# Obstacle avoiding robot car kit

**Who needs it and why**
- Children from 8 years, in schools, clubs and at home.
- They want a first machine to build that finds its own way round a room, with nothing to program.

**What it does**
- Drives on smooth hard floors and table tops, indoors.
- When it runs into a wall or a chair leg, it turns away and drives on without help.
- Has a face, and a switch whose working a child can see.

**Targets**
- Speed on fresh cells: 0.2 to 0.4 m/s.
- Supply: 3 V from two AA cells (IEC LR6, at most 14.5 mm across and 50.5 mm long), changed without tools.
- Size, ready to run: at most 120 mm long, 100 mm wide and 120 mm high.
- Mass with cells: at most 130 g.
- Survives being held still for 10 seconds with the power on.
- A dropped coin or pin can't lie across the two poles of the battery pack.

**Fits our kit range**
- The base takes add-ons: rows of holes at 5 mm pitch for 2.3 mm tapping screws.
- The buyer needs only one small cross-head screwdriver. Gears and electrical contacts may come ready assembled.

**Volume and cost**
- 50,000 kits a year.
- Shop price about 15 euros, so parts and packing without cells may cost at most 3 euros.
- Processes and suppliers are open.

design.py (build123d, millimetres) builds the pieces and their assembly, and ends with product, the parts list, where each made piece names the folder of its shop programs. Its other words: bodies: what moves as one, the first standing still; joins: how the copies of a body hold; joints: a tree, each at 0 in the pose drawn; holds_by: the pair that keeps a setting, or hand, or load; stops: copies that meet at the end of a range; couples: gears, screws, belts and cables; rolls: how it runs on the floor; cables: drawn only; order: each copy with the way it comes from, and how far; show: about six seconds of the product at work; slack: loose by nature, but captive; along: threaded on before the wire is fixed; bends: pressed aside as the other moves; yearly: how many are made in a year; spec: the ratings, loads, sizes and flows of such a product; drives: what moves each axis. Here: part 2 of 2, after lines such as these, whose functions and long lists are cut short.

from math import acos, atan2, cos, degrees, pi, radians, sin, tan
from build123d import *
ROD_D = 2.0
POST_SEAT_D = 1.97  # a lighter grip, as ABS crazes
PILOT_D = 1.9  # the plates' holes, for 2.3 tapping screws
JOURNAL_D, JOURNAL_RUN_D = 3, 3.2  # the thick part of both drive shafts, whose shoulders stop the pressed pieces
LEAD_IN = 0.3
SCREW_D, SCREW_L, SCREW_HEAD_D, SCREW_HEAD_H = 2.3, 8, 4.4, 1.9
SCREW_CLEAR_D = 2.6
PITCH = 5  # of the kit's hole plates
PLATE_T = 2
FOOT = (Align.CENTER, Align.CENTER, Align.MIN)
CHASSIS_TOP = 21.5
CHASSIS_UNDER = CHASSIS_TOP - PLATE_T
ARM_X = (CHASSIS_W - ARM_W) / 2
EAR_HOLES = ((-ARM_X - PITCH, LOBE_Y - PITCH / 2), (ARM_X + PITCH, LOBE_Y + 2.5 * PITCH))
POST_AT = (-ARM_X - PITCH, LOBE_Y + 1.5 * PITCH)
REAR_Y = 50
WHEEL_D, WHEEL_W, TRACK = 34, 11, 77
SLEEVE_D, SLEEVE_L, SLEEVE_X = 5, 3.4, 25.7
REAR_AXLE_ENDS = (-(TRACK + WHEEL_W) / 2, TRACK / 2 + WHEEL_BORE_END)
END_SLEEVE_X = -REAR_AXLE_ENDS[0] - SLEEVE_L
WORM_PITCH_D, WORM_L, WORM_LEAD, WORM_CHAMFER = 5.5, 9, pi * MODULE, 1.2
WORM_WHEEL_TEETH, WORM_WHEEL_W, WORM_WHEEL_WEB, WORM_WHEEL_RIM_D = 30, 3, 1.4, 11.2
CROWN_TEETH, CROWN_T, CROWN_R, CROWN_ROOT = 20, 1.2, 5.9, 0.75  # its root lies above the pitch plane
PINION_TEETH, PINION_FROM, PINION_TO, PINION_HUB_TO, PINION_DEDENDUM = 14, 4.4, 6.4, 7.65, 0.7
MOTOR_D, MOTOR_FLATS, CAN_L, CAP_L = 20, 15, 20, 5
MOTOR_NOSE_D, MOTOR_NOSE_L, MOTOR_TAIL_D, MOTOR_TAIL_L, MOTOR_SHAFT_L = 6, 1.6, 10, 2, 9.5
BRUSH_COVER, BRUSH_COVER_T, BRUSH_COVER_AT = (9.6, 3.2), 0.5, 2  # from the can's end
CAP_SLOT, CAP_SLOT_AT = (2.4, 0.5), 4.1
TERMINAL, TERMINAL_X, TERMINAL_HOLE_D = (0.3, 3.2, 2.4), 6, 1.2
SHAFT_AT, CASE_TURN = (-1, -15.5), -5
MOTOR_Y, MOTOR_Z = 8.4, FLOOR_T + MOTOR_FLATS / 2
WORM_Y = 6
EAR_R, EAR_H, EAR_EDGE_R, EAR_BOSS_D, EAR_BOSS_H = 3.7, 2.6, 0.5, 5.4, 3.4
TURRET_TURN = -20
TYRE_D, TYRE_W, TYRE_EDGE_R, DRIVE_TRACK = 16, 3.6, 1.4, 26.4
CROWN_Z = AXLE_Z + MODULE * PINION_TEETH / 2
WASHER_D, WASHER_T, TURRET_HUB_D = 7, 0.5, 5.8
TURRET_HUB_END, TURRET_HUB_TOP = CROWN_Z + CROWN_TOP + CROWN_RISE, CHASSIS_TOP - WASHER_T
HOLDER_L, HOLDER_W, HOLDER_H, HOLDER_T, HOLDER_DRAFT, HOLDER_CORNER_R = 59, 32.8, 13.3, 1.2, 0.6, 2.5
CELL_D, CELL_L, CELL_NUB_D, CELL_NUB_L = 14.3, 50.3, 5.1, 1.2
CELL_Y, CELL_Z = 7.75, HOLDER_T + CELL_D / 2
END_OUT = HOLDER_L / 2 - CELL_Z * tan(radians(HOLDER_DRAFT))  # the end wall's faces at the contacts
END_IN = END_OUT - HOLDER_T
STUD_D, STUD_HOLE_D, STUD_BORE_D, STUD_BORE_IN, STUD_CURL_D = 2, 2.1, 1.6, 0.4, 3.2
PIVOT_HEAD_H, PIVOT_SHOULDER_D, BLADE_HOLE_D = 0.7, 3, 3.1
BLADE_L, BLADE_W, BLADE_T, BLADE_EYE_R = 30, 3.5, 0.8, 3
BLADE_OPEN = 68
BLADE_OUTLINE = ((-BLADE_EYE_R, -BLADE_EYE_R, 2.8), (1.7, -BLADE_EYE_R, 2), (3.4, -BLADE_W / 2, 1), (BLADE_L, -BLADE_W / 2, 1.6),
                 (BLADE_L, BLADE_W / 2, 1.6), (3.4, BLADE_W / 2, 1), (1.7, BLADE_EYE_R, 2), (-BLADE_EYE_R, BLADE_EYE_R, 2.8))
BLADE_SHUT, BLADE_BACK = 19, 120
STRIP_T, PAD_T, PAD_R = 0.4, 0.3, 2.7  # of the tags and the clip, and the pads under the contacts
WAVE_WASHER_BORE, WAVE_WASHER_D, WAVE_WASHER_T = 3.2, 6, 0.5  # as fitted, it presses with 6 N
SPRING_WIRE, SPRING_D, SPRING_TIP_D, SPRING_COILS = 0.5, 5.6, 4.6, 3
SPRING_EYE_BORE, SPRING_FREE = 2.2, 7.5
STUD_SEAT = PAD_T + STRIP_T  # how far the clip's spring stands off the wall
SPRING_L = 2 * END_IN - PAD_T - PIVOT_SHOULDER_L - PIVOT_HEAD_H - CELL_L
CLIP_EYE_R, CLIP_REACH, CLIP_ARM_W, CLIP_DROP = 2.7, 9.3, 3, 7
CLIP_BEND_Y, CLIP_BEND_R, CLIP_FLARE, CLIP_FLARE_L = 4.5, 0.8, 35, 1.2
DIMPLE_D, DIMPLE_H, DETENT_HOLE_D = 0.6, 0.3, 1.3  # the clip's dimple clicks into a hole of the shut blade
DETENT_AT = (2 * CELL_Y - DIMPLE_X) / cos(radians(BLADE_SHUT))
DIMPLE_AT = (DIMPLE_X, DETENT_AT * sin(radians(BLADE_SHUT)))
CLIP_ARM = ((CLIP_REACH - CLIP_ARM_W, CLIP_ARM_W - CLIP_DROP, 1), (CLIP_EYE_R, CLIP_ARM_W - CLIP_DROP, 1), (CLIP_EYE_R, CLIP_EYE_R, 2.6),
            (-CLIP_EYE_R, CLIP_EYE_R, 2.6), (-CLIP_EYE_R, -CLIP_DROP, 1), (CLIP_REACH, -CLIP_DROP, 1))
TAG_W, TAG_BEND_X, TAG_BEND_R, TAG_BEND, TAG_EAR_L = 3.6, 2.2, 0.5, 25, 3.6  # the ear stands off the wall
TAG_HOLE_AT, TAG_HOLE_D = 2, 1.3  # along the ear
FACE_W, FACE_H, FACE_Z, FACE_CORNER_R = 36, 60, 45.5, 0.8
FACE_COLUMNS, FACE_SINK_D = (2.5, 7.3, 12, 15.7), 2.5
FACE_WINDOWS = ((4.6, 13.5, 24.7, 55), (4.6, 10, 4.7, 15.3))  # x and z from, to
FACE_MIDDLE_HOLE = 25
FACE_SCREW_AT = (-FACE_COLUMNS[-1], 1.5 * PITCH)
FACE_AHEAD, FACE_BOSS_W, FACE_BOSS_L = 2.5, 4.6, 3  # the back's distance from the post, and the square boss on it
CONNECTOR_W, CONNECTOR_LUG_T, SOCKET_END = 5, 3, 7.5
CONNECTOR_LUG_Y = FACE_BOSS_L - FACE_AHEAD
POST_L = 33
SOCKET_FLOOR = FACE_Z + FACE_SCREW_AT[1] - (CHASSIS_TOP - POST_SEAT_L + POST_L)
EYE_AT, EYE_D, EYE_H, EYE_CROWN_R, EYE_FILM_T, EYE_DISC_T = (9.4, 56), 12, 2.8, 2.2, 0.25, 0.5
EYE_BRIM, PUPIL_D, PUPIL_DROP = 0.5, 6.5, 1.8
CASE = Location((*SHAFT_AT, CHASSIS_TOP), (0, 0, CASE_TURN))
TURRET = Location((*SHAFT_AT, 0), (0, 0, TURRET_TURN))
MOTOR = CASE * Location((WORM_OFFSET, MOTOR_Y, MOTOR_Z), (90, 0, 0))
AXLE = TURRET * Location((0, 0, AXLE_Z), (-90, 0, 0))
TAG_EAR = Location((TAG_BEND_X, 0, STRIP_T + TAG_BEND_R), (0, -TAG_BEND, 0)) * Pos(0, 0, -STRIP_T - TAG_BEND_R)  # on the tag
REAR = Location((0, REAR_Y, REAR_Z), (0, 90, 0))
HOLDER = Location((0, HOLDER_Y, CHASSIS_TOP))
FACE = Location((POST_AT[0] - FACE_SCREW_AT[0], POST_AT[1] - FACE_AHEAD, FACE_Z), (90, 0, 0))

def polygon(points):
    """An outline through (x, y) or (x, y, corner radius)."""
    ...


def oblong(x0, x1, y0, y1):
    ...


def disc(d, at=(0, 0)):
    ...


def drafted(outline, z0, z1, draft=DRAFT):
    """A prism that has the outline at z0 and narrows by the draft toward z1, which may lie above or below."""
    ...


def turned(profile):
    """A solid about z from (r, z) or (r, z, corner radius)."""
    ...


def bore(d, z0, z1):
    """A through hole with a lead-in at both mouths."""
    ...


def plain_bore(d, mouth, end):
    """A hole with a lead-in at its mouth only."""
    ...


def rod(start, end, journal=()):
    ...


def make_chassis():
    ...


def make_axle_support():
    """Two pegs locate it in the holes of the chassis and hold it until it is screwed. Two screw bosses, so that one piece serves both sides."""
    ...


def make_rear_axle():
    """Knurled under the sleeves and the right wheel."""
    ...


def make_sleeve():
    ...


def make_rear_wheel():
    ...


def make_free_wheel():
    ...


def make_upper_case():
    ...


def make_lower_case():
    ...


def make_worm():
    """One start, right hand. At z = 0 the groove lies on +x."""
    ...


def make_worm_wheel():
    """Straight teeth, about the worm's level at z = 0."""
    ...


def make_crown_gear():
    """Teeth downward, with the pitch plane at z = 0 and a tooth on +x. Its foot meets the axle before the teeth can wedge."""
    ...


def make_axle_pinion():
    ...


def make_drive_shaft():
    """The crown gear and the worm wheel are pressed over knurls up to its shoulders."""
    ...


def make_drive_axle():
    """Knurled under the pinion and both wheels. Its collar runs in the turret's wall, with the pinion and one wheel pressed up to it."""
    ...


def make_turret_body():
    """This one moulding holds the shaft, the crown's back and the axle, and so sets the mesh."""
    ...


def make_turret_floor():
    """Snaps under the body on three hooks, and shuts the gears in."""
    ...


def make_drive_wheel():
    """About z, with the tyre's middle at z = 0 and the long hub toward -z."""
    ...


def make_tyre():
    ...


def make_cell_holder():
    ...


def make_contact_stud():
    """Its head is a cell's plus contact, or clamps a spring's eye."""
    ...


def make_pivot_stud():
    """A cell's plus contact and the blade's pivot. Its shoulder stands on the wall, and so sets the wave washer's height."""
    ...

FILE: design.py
def tag_outline(end, corner=0):
    w = TAG_W / 2
    return ((-w, -w, w - 0.1), (end, -w, corner), (end, w, corner), (-w, w, w - 0.1))


def make_solder_tag():
    """Its lead is hooked through the bent ear and soldered before the tag is riveted on."""
    with BuildPart() as tag:
        extrude(polygon(tag_outline(TAG_BEND_X)), STRIP_T)
        Hole(STUD_HOLE_D / 2)
        revolve(tag.faces().sort_by(Axis.X)[-1], Axis((TAG_BEND_X, 0, STRIP_T + TAG_BEND_R), (0, -1, 0)), TAG_BEND)
        with BuildSketch(TAG_EAR):
            add(polygon(((0, -TAG_W / 2), *tag_outline(TAG_EAR_L, TAG_W / 2 - 0.1)[1:3], (0, TAG_W / 2))))
            with Locations((TAG_HOLE_AT, 0)):
                Circle(TAG_HOLE_D / 2, mode=Mode.SUBTRACT)
        extrude(amount=STRIP_T)
    return tag.part


def make_switch_blade():
    with BuildPart() as blade:
        extrude(polygon(BLADE_OUTLINE), BLADE_T)
        Hole(BLADE_HOLE_D / 2)
        with Locations((DETENT_AT, 0)):
            Hole(DETENT_HOLE_D / 2)
    return blade.part


def make_switch_clip():
    """A U-shaped leaf, 0.3 off the wall, that the floor keeps from turning. The blade lifts its flared jaw by 0.8 against about 2.5 N, until the dimple drops in."""
    jaw = (CLIP_REACH - CLIP_ARM_W, CLIP_REACH)
    with BuildPart() as clip:
        extrude(polygon(((jaw[1], CLIP_BEND_Y), (jaw[0], CLIP_BEND_Y), *CLIP_ARM)), STRIP_T)
        Hole(STUD_HOLE_D / 2)
        revolve(clip.faces().filter_by(Plane.XZ).sort_by_distance((jaw[1] - 1, CLIP_BEND_Y, 0))[0], Axis((0, CLIP_BEND_Y, STRIP_T + CLIP_BEND_R), (1, 0, 0)), CLIP_FLARE)
        way = Vector(0, cos(radians(CLIP_FLARE)), sin(radians(CLIP_FLARE)))
        extrude(clip.faces().filter_by(lambda f: f.geom_type == GeomType.PLANE and f.normal_at().dot(way) > 0.999), CLIP_FLARE_L)
        for z, mode in ((0, Mode.ADD), (STRIP_T, Mode.SUBTRACT)):
            with Locations((*DIMPLE_AT, z - DIMPLE_H)):
                Cone(DIMPLE_D / 2, DIMPLE_D / 2 + DIMPLE_H, DIMPLE_H, align=FOOT, mode=mode)
    return clip.part


# ======== face

def face_holes():
    def clear(x, z):
        return not any(x0 - 1.5 < x < x1 + 1.5 and z0 - 1.5 < z < z1 + 1.5 for x0, x1, z0, z1 in FACE_WINDOWS)

    rows = [PITCH * (k + 0.5) for k in range(FACE_H // PITCH)]
    return [(0, FACE_MIDDLE_HOLE)] + [(side * x, z) for side in (-1, 1) for x in FACE_COLUMNS for z in rows if clear(x, z)]


def make_face_plate():
    with BuildPart() as plate:
        with BuildSketch():
            RectangleRounded(FACE_W, FACE_H, FACE_CORNER_R, align=(Align.CENTER, Align.MIN))
            for x0, x1, z0, z1 in FACE_WINDOWS:
                with Locations(*[(side * (x0 + x1) / 2, (z0 + z1) / 2) for side in (-1, 1)]):
                    RectangleRounded(x1 - x0, z1 - z0, 0.6, mode=Mode.SUBTRACT)
        extrude(amount=PLATE_T)
        fillet(plate.edges().group_by(Axis.Z)[-1], 0.3)
        add(drafted(oblong(-FACE_BOSS_W / 2, FACE_BOSS_W / 2, -FACE_BOSS_W / 2, FACE_BOSS_W / 2).moved(Pos(*FACE_SCREW_AT)), 0, -FACE_BOSS_L))
        with Locations(*[(x, z, PLATE_T) for x, z in face_holes()]):
            CounterSinkHole(PILOT_D / 2, FACE_SINK_D / 2, counter_sink_angle=90)
        with Locations(Location((*FACE_SCREW_AT, -FACE_BOSS_L), (180, 0, 0))):
            CounterSinkHole(PILOT_D / 2, PILOT_D / 2 + LEAD_IN, FACE_BOSS_L, counter_sink_angle=90)
    return plate.part


def make_post():
    """Knurled at both ends."""
    return rod(0, POST_L)


def connector_socket():
    return plain_bore(POST_SEAT_D, -SOCKET_END, -SOCKET_FLOOR)


def make_connector():
    """An L with the post's socket in its foot. The face's boss sits on the step, which keeps it upright, and is screwed to the lug."""
    half, parting = CONNECTOR_W / 2, -CONNECTOR_LUG_Y
    with BuildPart() as connector:
        for top, end in ((half, parting - CONNECTOR_LUG_T), (-FACE_BOSS_W / 2, FACE_AHEAD - 0.2)):
            outline = polygon([(x, z, 0.5) for x, z in ((-half, -SOCKET_END), (half, -SOCKET_END), (half, top), (-half, top))])
            add(drafted(outline, parting, end), rotation=(90, 0, 0))
        add(bore(SCREW_CLEAR_D, parting - CONNECTOR_LUG_T, parting), rotation=(90, 0, 0), mode=Mode.SUBTRACT)
        add(connector_socket(), mode=Mode.SUBTRACT)
    return connector.part


# ======== bought parts

def motor_outline():
    with BuildSketch() as outline:
        Circle(MOTOR_D / 2)
        Rectangle(MOTOR_D + 1, MOTOR_FLATS, mode=Mode.INTERSECT)
    return outline.sketch


def make_motor_can():
    with BuildPart() as can:
        extrude(motor_outline(), -CAN_L)
        fillet(can.edges().group_by(Axis.Z)[-1], 0.8)
        Cylinder(MOTOR_NOSE_D / 2, MOTOR_NOSE_L, align=FOOT)
        Hole(ROD_D / 2 + 0.025)
    return can.part


def make_motor_end_cap():
    with BuildPart() as cap:
        extrude(Plane.XY.offset(-CAN_L) * motor_outline(), -CAP_L)
        fillet(cap.edges().group_by(Axis.Z)[0], 0.6)
        extrude(Plane.XY.offset(-CAN_L - CAP_L) * disc(MOTOR_TAIL_D), -MOTOR_TAIL_L)
        with BuildSketch(Plane.XZ.offset(-MOTOR_FLATS / 2)):
            with Locations((0, -CAN_L - BRUSH_COVER_AT)):
                RectangleRounded(*BRUSH_COVER, 0.8)
        extrude(amount=-BRUSH_COVER_T)
        with Locations((0, MOTOR_FLATS / 2, -CAN_L - CAP_SLOT_AT)):
            Box(CAP_SLOT[0], 2 * BRUSH_COVER_T, CAP_SLOT[1], mode=Mode.SUBTRACT)
        Hole(ROD_D / 2 + 0.025)
    return cap.part


def make_motor_terminal():
    thick, high, wide = TERMINAL
    with BuildPart() as terminal:
        extrude(Plane.YZ * polygon(((0, -wide / 2), (high, -wide / 2, 1.1), (high, wide / 2, 1.1), (0, wide / 2))), thick / 2, both=True)
        extrude(Plane.YZ * disc(TERMINAL_HOLE_D, (high - wide / 2, 0)), thick, both=True, mode=Mode.SUBTRACT)
    return terminal.part


def make_motor_rotor():
    with BuildPart() as rotor:
        extrude(Plane.XY.offset(MOTOR_SHAFT_L) * disc(ROD_D), -MOTOR_SHAFT_L - CAN_L - CAP_L - MOTOR_TAIL_L)
    return rotor.part


def make_cell():
    r, top = CELL_D / 2, CELL_L - CELL_NUB_L
    return turned(((0, 0), (r, 0, 0.5), (r, top, 0.5), (CELL_NUB_D / 2, top), (CELL_NUB_D / 2, CELL_L), (0, CELL_L)))


def make_cell_spring():
    """A stock spring contact for AA cells, as the cell compresses it. Its first turn is wound down to an eye for the rivet."""
    wire = SPRING_WIRE / 2
    eye, base, tip = SPRING_EYE_BORE / 2 + wire, SPRING_D / 2 - wire, SPRING_TIP_D / 2 - wire
    stages = ((0.75, eye, wire), (0.5, base, wire), (SPRING_COILS, tip, SPRING_L - wire), (0.5, tip, SPRING_L - wire))  # turns, to this radius and height
    points, r0, z0 = [(eye, 0, wire)], eye, wire
    for turns, r1, z1 in stages:
        steps = round(turns * 12)
        for k in range(1, steps + 1):
            r, angle = r0 + (r1 - r0) * k / steps, radians(30 * len(points))
            points.append((r * cos(angle), r * sin(angle), z0 + (z1 - z0) * k / steps))
        r0, z0 = r1, z1
    with BuildPart() as spring:
        with BuildLine() as path:
            Spline(*points)
        with BuildSketch(Plane(path.line @ 0, z_dir=path.line % 0)):
            Circle(wire)
        sweep()
    return spring.part


def make_eye_back():
    with BuildPart() as back:
        Cylinder(EYE_D / 2, EYE_DISC_T, align=FOOT)
    return back.part


def make_pupil():
    with BuildPart() as pupil:
        Cylinder(PUPIL_D / 2, EYE_DISC_T, align=FOOT)
    return pupil.part


def dome(inset=0):
    slope = 0.12
    r, top = EYE_D / 2 - EYE_BRIM - inset, EYE_H - inset
    return turned(((0, 0), (r, 0), (r - slope * top, top, EYE_CROWN_R - inset), (0, top)))


def make_eye_dome():
    """Comes sealed to the back by its flat brim."""
    with BuildPart() as shell:
        Cylinder(EYE_D / 2, EYE_FILM_T, align=FOOT)
        add(dome())
        add(dome(EYE_FILM_T), mode=Mode.SUBTRACT)
    return shell.part


def make_screw():
    """Pan head with a cross recess."""
    r, head = SCREW_D / 2, SCREW_HEAD_D / 2
    with BuildPart() as screw:
        add(turned(((0, -SCREW_L), (0.25, -SCREW_L), (r, 0.8 * SCREW_D - SCREW_L), (r, 0), (head, 0), (head, SCREW_HEAD_H, 1), (0, SCREW_HEAD_H))))
        for plane in (Plane.XZ, Plane.YZ):
            extrude(plane * polygon(((-1.3, SCREW_HEAD_H), (-0.4, 0.6), (0.4, 0.6), (1.3, SCREW_HEAD_H))), 0.28, both=True, mode=Mode.SUBTRACT)
    return screw.part


def make_wave_washer():
    with BuildPart() as washer:
        Cylinder(WAVE_WASHER_D / 2, WAVE_WASHER_T, align=FOOT)
        Hole(WAVE_WASHER_BORE / 2)
    return washer.part


def make_thrust_washer():
    with BuildPart() as washer:
        Cylinder(WASHER_D / 2, WASHER_T, align=FOOT)
        Hole(JOURNAL_RUN_D / 2)
    return washer.part


# ======== assembly

def contact(x, y, way, turn=0):
    """A place on a cell's axis in the holder, with z along way * x, and x turned up from +y."""
    along = (0, cos(radians(turn)), sin(radians(turn)))
    return HOLDER * Plane((x, y, CELL_Z), x_dir=along, z_dir=(way, 0, 0)).location


def point(place, *xyz):
    return [round(v, 3) for v in (place * Pos(*xyz)).position]


def way(place, *xyz):
    return [round(v, 5) for v in (place * Pos(*xyz)).position - place.position]


WORM_PHASE = 360 * (WORM_Y / WORM_LEAD % 1)  # turns the worm's thread into a gap of its wheel
PIVOT = contact(END_IN - BLADE_T, -CELL_Y, -1)
SPRINGS = [contact(END_IN - STUD_SEAT, CELL_Y, -1), contact(PAD_T - END_IN, -CELL_Y, 1)]
STUDS = [place * Pos(0, 0, SPRING_WIRE) for place in (*SPRINGS, contact(PAD_T - END_IN, CELL_Y, 1))]
TAGS = [contact(-END_OUT, -CELL_Y, -1, 200), contact(-END_OUT, CELL_Y, -1, -15)]  # they point away from each other
TERMINALS = [MOTOR * Pos(x, MOTOR_FLATS / 2, -CAN_L - CAP_L / 2 - 0.5) for x in (-TERMINAL_X, TERMINAL_X)]
EYES = [FACE * Pos(side * EYE_AT[0], EYE_AT[1], PLATE_T) for side in (-1, 1)]
CONNECTOR_AT = (*POST_AT, FACE_Z + FACE_SCREW_AT[1])
DRIVE_WHEELS = [AXLE * Rot(turn, 0, 0) * Pos(0, 0, DRIVE_TRACK / 2) for turn in (0, 180)]
REAR_LEFT = REAR * Rot(180, 0, 0)
SLEEVES = [REAR * Pos(0, 0, SLEEVE_X), REAR_LEFT * Pos(0, 0, SLEEVE_X), REAR_LEFT * Pos(0, 0, END_SLEEVE_X)]

if __name__ == "__main__":
    screw, stud, spring, tag, cell = make_screw(), make_contact_stud(), make_cell_spring(), make_solder_tag(), make_cell()
    support, sleeve, drive_wheel, tyre = make_axle_support(), make_sleeve(), make_drive_wheel(), make_tyre()
    terminal, eye_back, pupil, eye_dome = make_motor_terminal(), make_eye_back(), make_pupil(), make_eye_dome()
    assembly = Compound(children=[
        Location((0, 0, CHASSIS_UNDER)) * make_chassis(),  # Chassis-1
        *[Location((side * ARM_X, REAR_Y, CHASSIS_UNDER), (0, 0, 90 - 90 * side)) * support for side in (1, -1)],  # Axle support
        REAR * Pos(0, 0, REAR_AXLE_ENDS[0]) * make_rear_axle(),  # Rear axle-1
        *[place * sleeve for place in SLEEVES],  # Sleeve
        REAR * Pos(0, 0, TRACK / 2) * make_rear_wheel(),  # Rear wheel-1
        REAR_LEFT * Pos(0, 0, TRACK / 2) * make_free_wheel(),  # Free wheel-1
        CASE * make_lower_case(),  # Lower case-1
        CASE * make_upper_case(),  # Upper case-1
        MOTOR * make_motor_can(),  # Motor can-1
        MOTOR * make_motor_end_cap(),  # Motor end cap-1
        *[place * terminal for place in TERMINALS],  # Motor terminal
        MOTOR * make_motor_rotor(),  # Motor rotor-1
        MOTOR * Location((0, 0, MOTOR_Y - WORM_Y), (0, 0, -WORM_PHASE)) * make_worm(),  # Worm-1
        CASE * Location((0, 0, MOTOR_Z), (0, 0, 180 / WORM_WHEEL_TEETH)) * make_worm_wheel(),  # Worm wheel-1
        Location(SHAFT_AT) * make_drive_shaft(),  # Drive shaft-1
        TURRET * Pos(0, 0, CROWN_Z) * make_crown_gear(),  # Crown gear-1
        Location((*SHAFT_AT, TURRET_HUB_TOP)) * make_thrust_washer(),  # Thrust washer-1
        TURRET * make_turret_body(),  # Turret body-1
        TURRET * make_turret_floor(),  # Turret floor-1
        AXLE * make_drive_axle(),  # Drive axle-1
        AXLE * Pos(0, 0, PINION_FROM) * make_axle_pinion(),  # Axle pinion-1
        *[place * drive_wheel for place in DRIVE_WHEELS],  # Drive wheel
        *[place * tyre for place in DRIVE_WHEELS],  # Tyre
        HOLDER * make_cell_holder(),  # Cell holder-1
        PIVOT * Pos(0, 0, WAVE_WASHER_T) * make_pivot_stud(),  # Pivot stud-1
        PIVOT * make_wave_washer(),  # Wave washer-1
        *[place * stud for place in STUDS],  # Contact stud
        *[place * spring for place in SPRINGS],  # Cell spring
        *[place * tag for place in TAGS],  # Solder tag
        contact(END_IN, -CELL_Y, -1, BLADE_OPEN) * make_switch_blade(),  # Switch blade-1
        contact(END_IN - PAD_T, CELL_Y, -1, 180) * Rot(-HOLDER_DRAFT, 0, 0) * make_switch_clip(),  # Switch clip-1
        *[place * Pos(0, 0, SPRING_L) * cell for place in SPRINGS],  # Cell
        Location(CONNECTOR_AT) * Pos(0, 0, -SOCKET_FLOOR - POST_L) * make_post(),  # Post-1
        Location(CONNECTOR_AT) * make_connector(),  # Connector-1
        FACE * make_face_plate(),  # Face plate-1
        *[place * eye_back for place in EYES],  # Eye back
        *[place * Pos(0, -PUPIL_DROP, EYE_DISC_T) * pupil for place in EYES],  # Pupil
        *[place * Pos(0, 0, EYE_DISC_T) * eye_dome for place in EYES],  # Eye dome
        *[Location((x, y, CHASSIS_TOP + EAR_BOSS_H)) * screw for x, y in EAR_HOLES],  # Screw
        *[HOLDER * Pos(x, 0, HOLDER_T) * screw for x in (ARM_X, -ARM_X)],  # Screw
        Location(CONNECTOR_AT, (-90, 0, 0)) * Pos(0, 0, CONNECTOR_LUG_Y + CONNECTOR_LUG_T) * screw,  # Screw-5
    ])

MOTOR_NAME = "DC motor 130 with knurled shaft, brushed, 3 V 0.7 A stalled, 8000 rpm"
MOTOR_NM, MOTOR_STALL_NM, MOTOR_RPM = 0.00045, 0.0018, 6000  # rated at 0.25 A; through 21:1 that is 0.24 m/s, and 0.3 on a smooth floor
EYE_NAME = f"wiggle eye {EYE_D} mm, sealed, self-adhesive"
WORM_EFFICIENCY = 0.35
TORQUE_GAIN = WORM_WHEEL_TEETH * WORM_EFFICIENCY

UP, DOWN, LEFT, RIGHT, FRONT, BACK = [0, 0, 1], [0, 0, -1], [-1, 0, 0], [1, 0, 0], [0, -1, 0], [0, 1, 0]
LEAD_D = 1.1
# Points and headings
BLACK_LEAD = (([-27, 33.5, 25.5], [1, -0.3, 0.2]), ([-9.5, 31.5, 31], [1, -0.15, 0.2]), ([10, 26.5, 30], [1, -0.4, -0.2]), ([25.5, 21.5, 27.5], [1, -0.1, -0.2]),
              ([33, 25, 22], [0, 0.8, -1]), ([25, 30, 17], [-1, 0.1, -0.1]), ([12, 26, 17], [-1, -0.5, 0]), ([7.5, 22.5, 22], [0.1, -0.2, 1]), ([16.5, 21.5, 33], [0.4, -0.1, 1]))
RED_LEAD = (([-31.1, 61, 33.7], [0, -1, 0]), ([-31.1, 46, 33.6], [0, -1, -0.05]), ([-31, 31, 27], [0.2, -0.7, -1]),
            ([-25, 24, 17], [1, -0.5, -0.1]), ([-6, 20, 17], [1, 0, 0.2]), ([2.5, 21.5, 25], [0.3, 0.1, 1]), ([5, 22, 34], [0.1, -0.1, 1]))


def put(*copies, way=None, travel=None):
    return {"put": list(copies), **({"from": way, "travel": travel} if way else {})}


def run(swung, rolled, seconds):
    shaft = -90 - TURRET_TURN - 360 * (swung + rolled)
    return {"move": {"shaft": shaft, "swivel": 360 * rolled}, "seconds": seconds, "steady": True}


def made(name, material, finish, **more):
    return {name: {"folder": name.lower().replace(" ", "_"), "material": material, "finish": finish, **more}}


product = {
    "name": "Obstacle avoiding robot car kit",
    "yearly": 50000,
    "pieces": {
        **made("Chassis", "ABS", "#ff5a0f plastic"),
        **made("Axle support", "ABS", "#ff5a0f plastic"),
        **made("Rear axle", "cold-heading steel C10C", "nickel"),
        **made("Sleeve", "HDPE", "#e8421a plastic"),
        **made("Rear wheel", "PP", "black plastic"),
        **made("Free wheel", "PP", "black plastic"),
        **made("Lower case", "ABS", "black plastic"),
        **made("Upper case", "ABS", "black plastic"),
        **made("Worm", "PA6", "white plastic"),
        **made("Worm wheel", "acetal (POM)", "white plastic"),
        **made("Drive shaft", "cold-heading steel C10C", "nickel"),
        **made("Crown gear", "acetal (POM)", "white plastic"),
        **made("Turret body", "ABS", "black plastic"),
        **made("Turret floor", "ABS", "black plastic"),
        **made("Drive axle", "cold-heading steel C10C", "nickel"),
        **made("Axle pinion", "PA6", "white plastic"),
        **made("Drive wheel", "PP", "black plastic"),
        **made("Tyre", "TPE", "black rubber"),
        **made("Cell holder", "ABS", "black plastic"),
        **made("Contact stud", "brass C260", "nickel", set=True),
        **made("Pivot stud", "brass C260", "nickel", set=True),
        **made("Solder tag", "brass C260", "brass"),
        **made("Switch blade", "spring steel", "nickel"),
        **made("Switch clip", "phosphor bronze", "phosphor bronze", flexible=True),
        **made("Post", "cold-heading steel C10C", "nickel"),
        **made("Connector", "ABS", "#f2c81e plastic"),
        **made("Face plate", "ABS", "#12a4e6 plastic"),
        "Eye back": {"bought": EYE_NAME, "material": "PET", "finish": "white plastic"},
        "Pupil": {"bought": EYE_NAME, "material": "PET", "finish": "black plastic"},
        "Eye dome": {"bought": EYE_NAME, "material": "PET", "finish": "clear"},
        "Cell spring": {"bought": f"conical AA battery spring with rivet eye, wire {SPRING_WIRE}, free length {SPRING_FREE}, 2 N/mm",
                        "material": "spring steel", "finish": "nickel"},
        "Motor can": {"bought": MOTOR_NAME, "material": "steel", "finish": "zinc steel", "grams": 14.5},
        "Motor end cap": {"bought": MOTOR_NAME, "material": "PA6", "finish": "#e6c81e plastic", "grams": 1.6},
        "Motor terminal": {"bought": MOTOR_NAME, "material": "brass", "finish": "brass"},
        "Motor rotor": {"bought": MOTOR_NAME, "material": "steel", "finish": "steel", "grams": 0.9},
        "Cell": {"bought": "CELL AA", "finish": "#26262a paint", "grams": 23},
        "Screw": {"bought": f"TAPPING {SCREW_D}x{SCREW_L}", "finish": "nickel"},
        "Thrust washer": {"bought": "NYLON M3"},
        "Wave washer": {"bought": f"single-wave spring washer {WAVE_WASHER_BORE} x {WAVE_WASHER_D} x 0.15, free height 0.75, 25 N/mm",
                        "material": "stainless spring steel 301", "finish": "steel"},
    },
    "bodies": {
        "chassis": ["Chassis-1"],
        "rear axle": ["Rear axle-1", "Sleeve-1", "Sleeve-2", "Sleeve-3", "Rear wheel-1"],
        "free wheel": ["Free wheel-1"],
        "rotor": ["Motor rotor-1", "Worm-1"],
        "turret": ["Turret body-1", "Turret floor-1"],
        "shaft": ["Drive shaft-1", "Worm wheel-1", "Crown gear-1"],
        "drive axle": ["Drive axle-1", "Axle pinion-1", "Drive wheel-1", "Drive wheel-2", "Tyre-1", "Tyre-2"],
        "blade": ["Switch blade-1"],
        **{f"pupil {k}": [f"Pupil-{k}"] for k in (1, 2)},
    },
    "joins": [
        *[[copy, "Rear axle-1", "press"] for copy in ("Sleeve-1", "Sleeve-2", "Sleeve-3", "Rear wheel-1")],
        ["Worm-1", "Motor rotor-1", "press"],
        ["Worm wheel-1", "Drive shaft-1", "press"],
        ["Crown gear-1", "Drive shaft-1", "press"],
        ["Axle pinion-1", "Drive axle-1", "press"],
        *[[f"Drive wheel-{k}", "Drive axle-1", "press"] for k in (1, 2)],
        *[[f"Drive wheel-{k}", f"Tyre-{k}", "press"] for k in (1, 2)],  # stretched over the bead, which keys it
        ["Turret floor-1", "Turret body-1", "snap"],
        ["Upper case-1", "Lower case-1", "snap"],
        *[[f"Axle support-{k}", "Chassis-1", "press"] for k in (1, 2)],
        ["Pivot stud-1", "Cell holder-1", "stake"],
        ["Contact stud-1", "Cell holder-1", "stake"],
        ["Contact stud-1", "Switch clip-1", "stake"],
        ["Contact stud-2", "Solder tag-1", "stake"],
        ["Contact stud-3", "Solder tag-2", "stake"],
        *[[f"Cell spring-{k}", f"Contact stud-{k}", "stake"] for k in (1, 2)],  # the eye lies under the head
        *[[f"Cell-{k}", "Cell holder-1", "snap"] for k in (1, 2)],
        ["Post-1", "Chassis-1", "press"],
        ["Post-1", "Connector-1", "press"],
        *[[f"Eye back-{k}", "Face plate-1", "glue"] for k in (1, 2)],  # self-adhesive
    ],
    # A differential: the turret swivels on the drive shaft, and "swivel" counts from that shaft. While the wheels roll, the turret
    # falls back as far as the shaft turns and so keeps its heading; when a wall stops the car, one wheel slips and the turret swings.
    "joints": [
        {"name": "rotor", "type": "hinge", "on": "chassis", "moves": "rotor", "at": point(MOTOR, 0, 0, 0), "axis": way(MOTOR, 0, 0, 1)},
        {"name": "shaft", "type": "hinge", "on": "chassis", "moves": "shaft", "at": point(CASE, 0, 0, 0), "axis": [0, 0, 1]},
        {"name": "swivel", "type": "hinge", "on": "shaft", "moves": "turret", "at": point(CASE, 0, 0, 0), "axis": [0, 0, 1]},
        {"name": "drive axle", "type": "hinge", "on": "turret", "moves": "drive axle", "at": point(AXLE, 0, 0, 0), "axis": way(AXLE, 0, 0, 1)},
        {"name": "rear axle", "type": "hinge", "on": "chassis", "moves": "rear axle", "at": point(REAR, 0, 0, 0), "axis": [1, 0, 0]},
        {"name": "free wheel", "type": "hinge", "on": "chassis", "moves": "free wheel", "at": point(REAR_LEFT, 0, 0, TRACK / 2), "axis": [1, 0, 0]},
        {"name": "switch", "type": "hinge", "on": "chassis", "moves": "blade", "at": point(PIVOT, 0, 0, 0), "axis": [1, 0, 0],
         "range": [BLADE_SHUT - BLADE_OPEN, BLADE_BACK - BLADE_OPEN], "holds_by": ["Wave washer-1", "Switch blade-1"]},
        # A pupil lies loose in its dome and can go anywhere in it, not only round the middle
        *[{"name": f"pupil {k}", "type": "hinge", "on": "chassis", "moves": f"pupil {k}", "at": point(eye, 0, 0, EYE_DISC_T), "axis": [0, 1, 0], "slack": True}
          for k, eye in enumerate(EYES, 1)],
    ],
    "stops": [{"joint": "switch", "at": at, "between": ["Switch blade-1", "Cell holder-1"]} for at in (BLADE_SHUT - BLADE_OPEN, BLADE_BACK - BLADE_OPEN)],
    "bends": [["Switch clip-1", "Switch blade-1"]],
    # Power goes from the worm to its wheel and from the crown to the pinion; both are counted from the joint that they serve
    "couples": [
        {"follows": "rotor", "drive": "shaft", "ratio": WORM_WHEEL_TEETH, "between": ["Worm-1", "Worm wheel-1"]},
        {"follows": "drive axle", "drive": "swivel", "ratio": CROWN_TEETH / PINION_TEETH, "between": ["Axle pinion-1", "Crown gear-1"]},
    ],
    "drives": [{"joint": "shaft", "by": ["Motor can-1", "Motor rotor-1"], "rated": round(MOTOR_NM * TORQUE_GAIN, 4),
                "peak": round(MOTOR_STALL_NM * TORQUE_GAIN, 4), "speed": 6 * MOTOR_RPM / WORM_WHEEL_TEETH}],
    "rolls": {"along": [0, -1, 0], "wheels": [["drive axle", "Tyre-1"], ["drive axle", "Tyre-2"], ["rear axle", "Rear wheel-1"], ["free wheel", "Free wheel-1"]], "driven_by": "drive axle"},
    # One rail: 3 V from two AA cells in series, 0.25 A running and 0.7 A stalled. There is no driver, sensor or board.
    # Cell-1 plus, stud 3, tag 2, red lead, motor, black lead, tag 1, stud 2, spring 2, Cell-2, pivot stud, blade, clip, spring 1, Cell-1 minus.
    # The knife switch between the cells is the stop. Both leads are 26 AWG, hooked through their tags and soldered, and cross no joint.
    # There is no fuse: the wheels slip at 0.2 A, and alkaline cells, leads and contacts bear the stalled current.
    # Inside the holder, its rib stands higher than both poles, so that no coin or pin can lie across them.
    # Outside, the tags, their joints and the rivet ends are coated with insulating silicone, 0.3 thick.
    "cables": [
        {"d": LEAD_D, "finish": finish, "through": [["chassis", point(tag * TAG_EAR, TAG_HOLE_AT, 0, STRIP_T + LEAD_D / 2), leaving],
                                                    *[["chassis", at, heading] for at, heading in route],
                                                    ["chassis", point(terminal, side * (TERMINAL[0] + LEAD_D) / 2, TERMINAL[1] - 1.2, 0), way(terminal, 0, 0.2, 1)]]}
        for finish, tag, leaving, route, terminal, side in (("black rubber", TAGS[0], way(TAGS[0], 1, 0, 0), BLACK_LEAD, TERMINALS[1], 1),
                                                            ("red rubber", TAGS[1], UP, RED_LEAD, TERMINALS[0], -1))
    ],
    "order": [
        {"group": "shaft", "steps": [put("Crown gear-1"), put("Drive shaft-1", way=UP, travel=6)]},
        *[{"group": f"wheel {k}", "steps": [put(f"Drive wheel-{k}"), put(f"Tyre-{k}", way=way(place, 0, 0, 1), travel=5)]} for k, place in enumerate(DRIVE_WHEELS, 1)],
        {"group": "motor", "steps": [put("Motor can-1", "Motor end cap-1", "Motor terminal-1", "Motor terminal-2", "Motor rotor-1"), put("Worm-1", way=way(MOTOR, 0, 0, 1), travel=9)]},
        {"group": "gear unit", "steps": [
            put("Turret body-1"),
            put("@shaft", way=DOWN, travel=36),
            put("Thrust washer-1", way=UP, travel=16),
            put("Lower case-1", way=UP, travel=16),
            put("Worm wheel-1", way=UP, travel=12),
            put("Axle pinion-1", way=DOWN, travel=12),  # a fork backs it from below while the axle is pressed through
            put("Drive axle-1", way=way(AXLE, 0, 0, 1), travel=27),
            put("Turret floor-1", way=DOWN, travel=7),
            *[put(f"@wheel {k}", way=way(place, 0, 0, 1), travel=6) for k, place in enumerate(DRIVE_WHEELS, 1)],
            put("@motor", way=UP, travel=16),
            put("Upper case-1", way=UP, travel=20),
        ]},
        {"group": "holder", "steps": [
            put("Cell holder-1"),
            put("Switch blade-1", way=LEFT, travel=5),
            put("Wave washer-1", "Switch clip-1", way=LEFT, travel=5),
            put("Solder tag-1", "Solder tag-2", way=LEFT, travel=5),
            put("Cell spring-1", way=LEFT, travel=4),
            put("Cell spring-2", way=RIGHT, travel=4),
            put("Pivot stud-1", "Contact stud-1", way=LEFT, travel=10),
            put("Contact stud-2", "Contact stud-3", way=RIGHT, travel=10),
        ]},
        {"group": "face", "steps": [
            put("Face plate-1"),
            put("Connector-1", way=BACK, travel=5),
            put("Screw-5", way=BACK, travel=10),
            *[put(f"Eye back-{k}", f"Pupil-{k}", f"Eye dome-{k}", way=FRONT, travel=5) for k in (1, 2)],
        ]},
        put("Chassis-1"),
        put("Axle support-1", "Axle support-2", way=DOWN, travel=4),
        put("@holder", way=UP, travel=5),
        put("Screw-3", "Screw-4", way=UP, travel=22),
        put("Rear axle-1", way=RIGHT, travel=72),
        put("Sleeve-1", way=RIGHT, travel=18),
        put("Sleeve-2", way=LEFT, travel=20),
        put("Rear wheel-1", way=RIGHT, travel=12),
        put("Free wheel-1", way=LEFT, travel=16),
        put("Sleeve-3", way=LEFT, travel=5),
        put("@gear unit", way=FRONT, travel=50),
        put("Screw-1", "Screw-2", way=UP, travel=22),
        put("Post-1", way=UP, travel=10),
        put("@face", way=UP, travel=8),
        put("Cell-1", way=UP, travel=15),
        put("Cell-2", way=UP, travel=15),
    ],
    "show": [
        {"move": {"switch": BLADE_SHUT - BLADE_OPEN}, "seconds": 0.8},
        run(0, 0, 0.6),
        run(0, 1.5, 1.6),
        run(1, 1.5, 1.4),
        run(1, 2.5, 1.1),
        {"move": {"switch": 0}, "seconds": 0.8},
    ],
    "spec": {"grams": 115, "volts": 3},
}
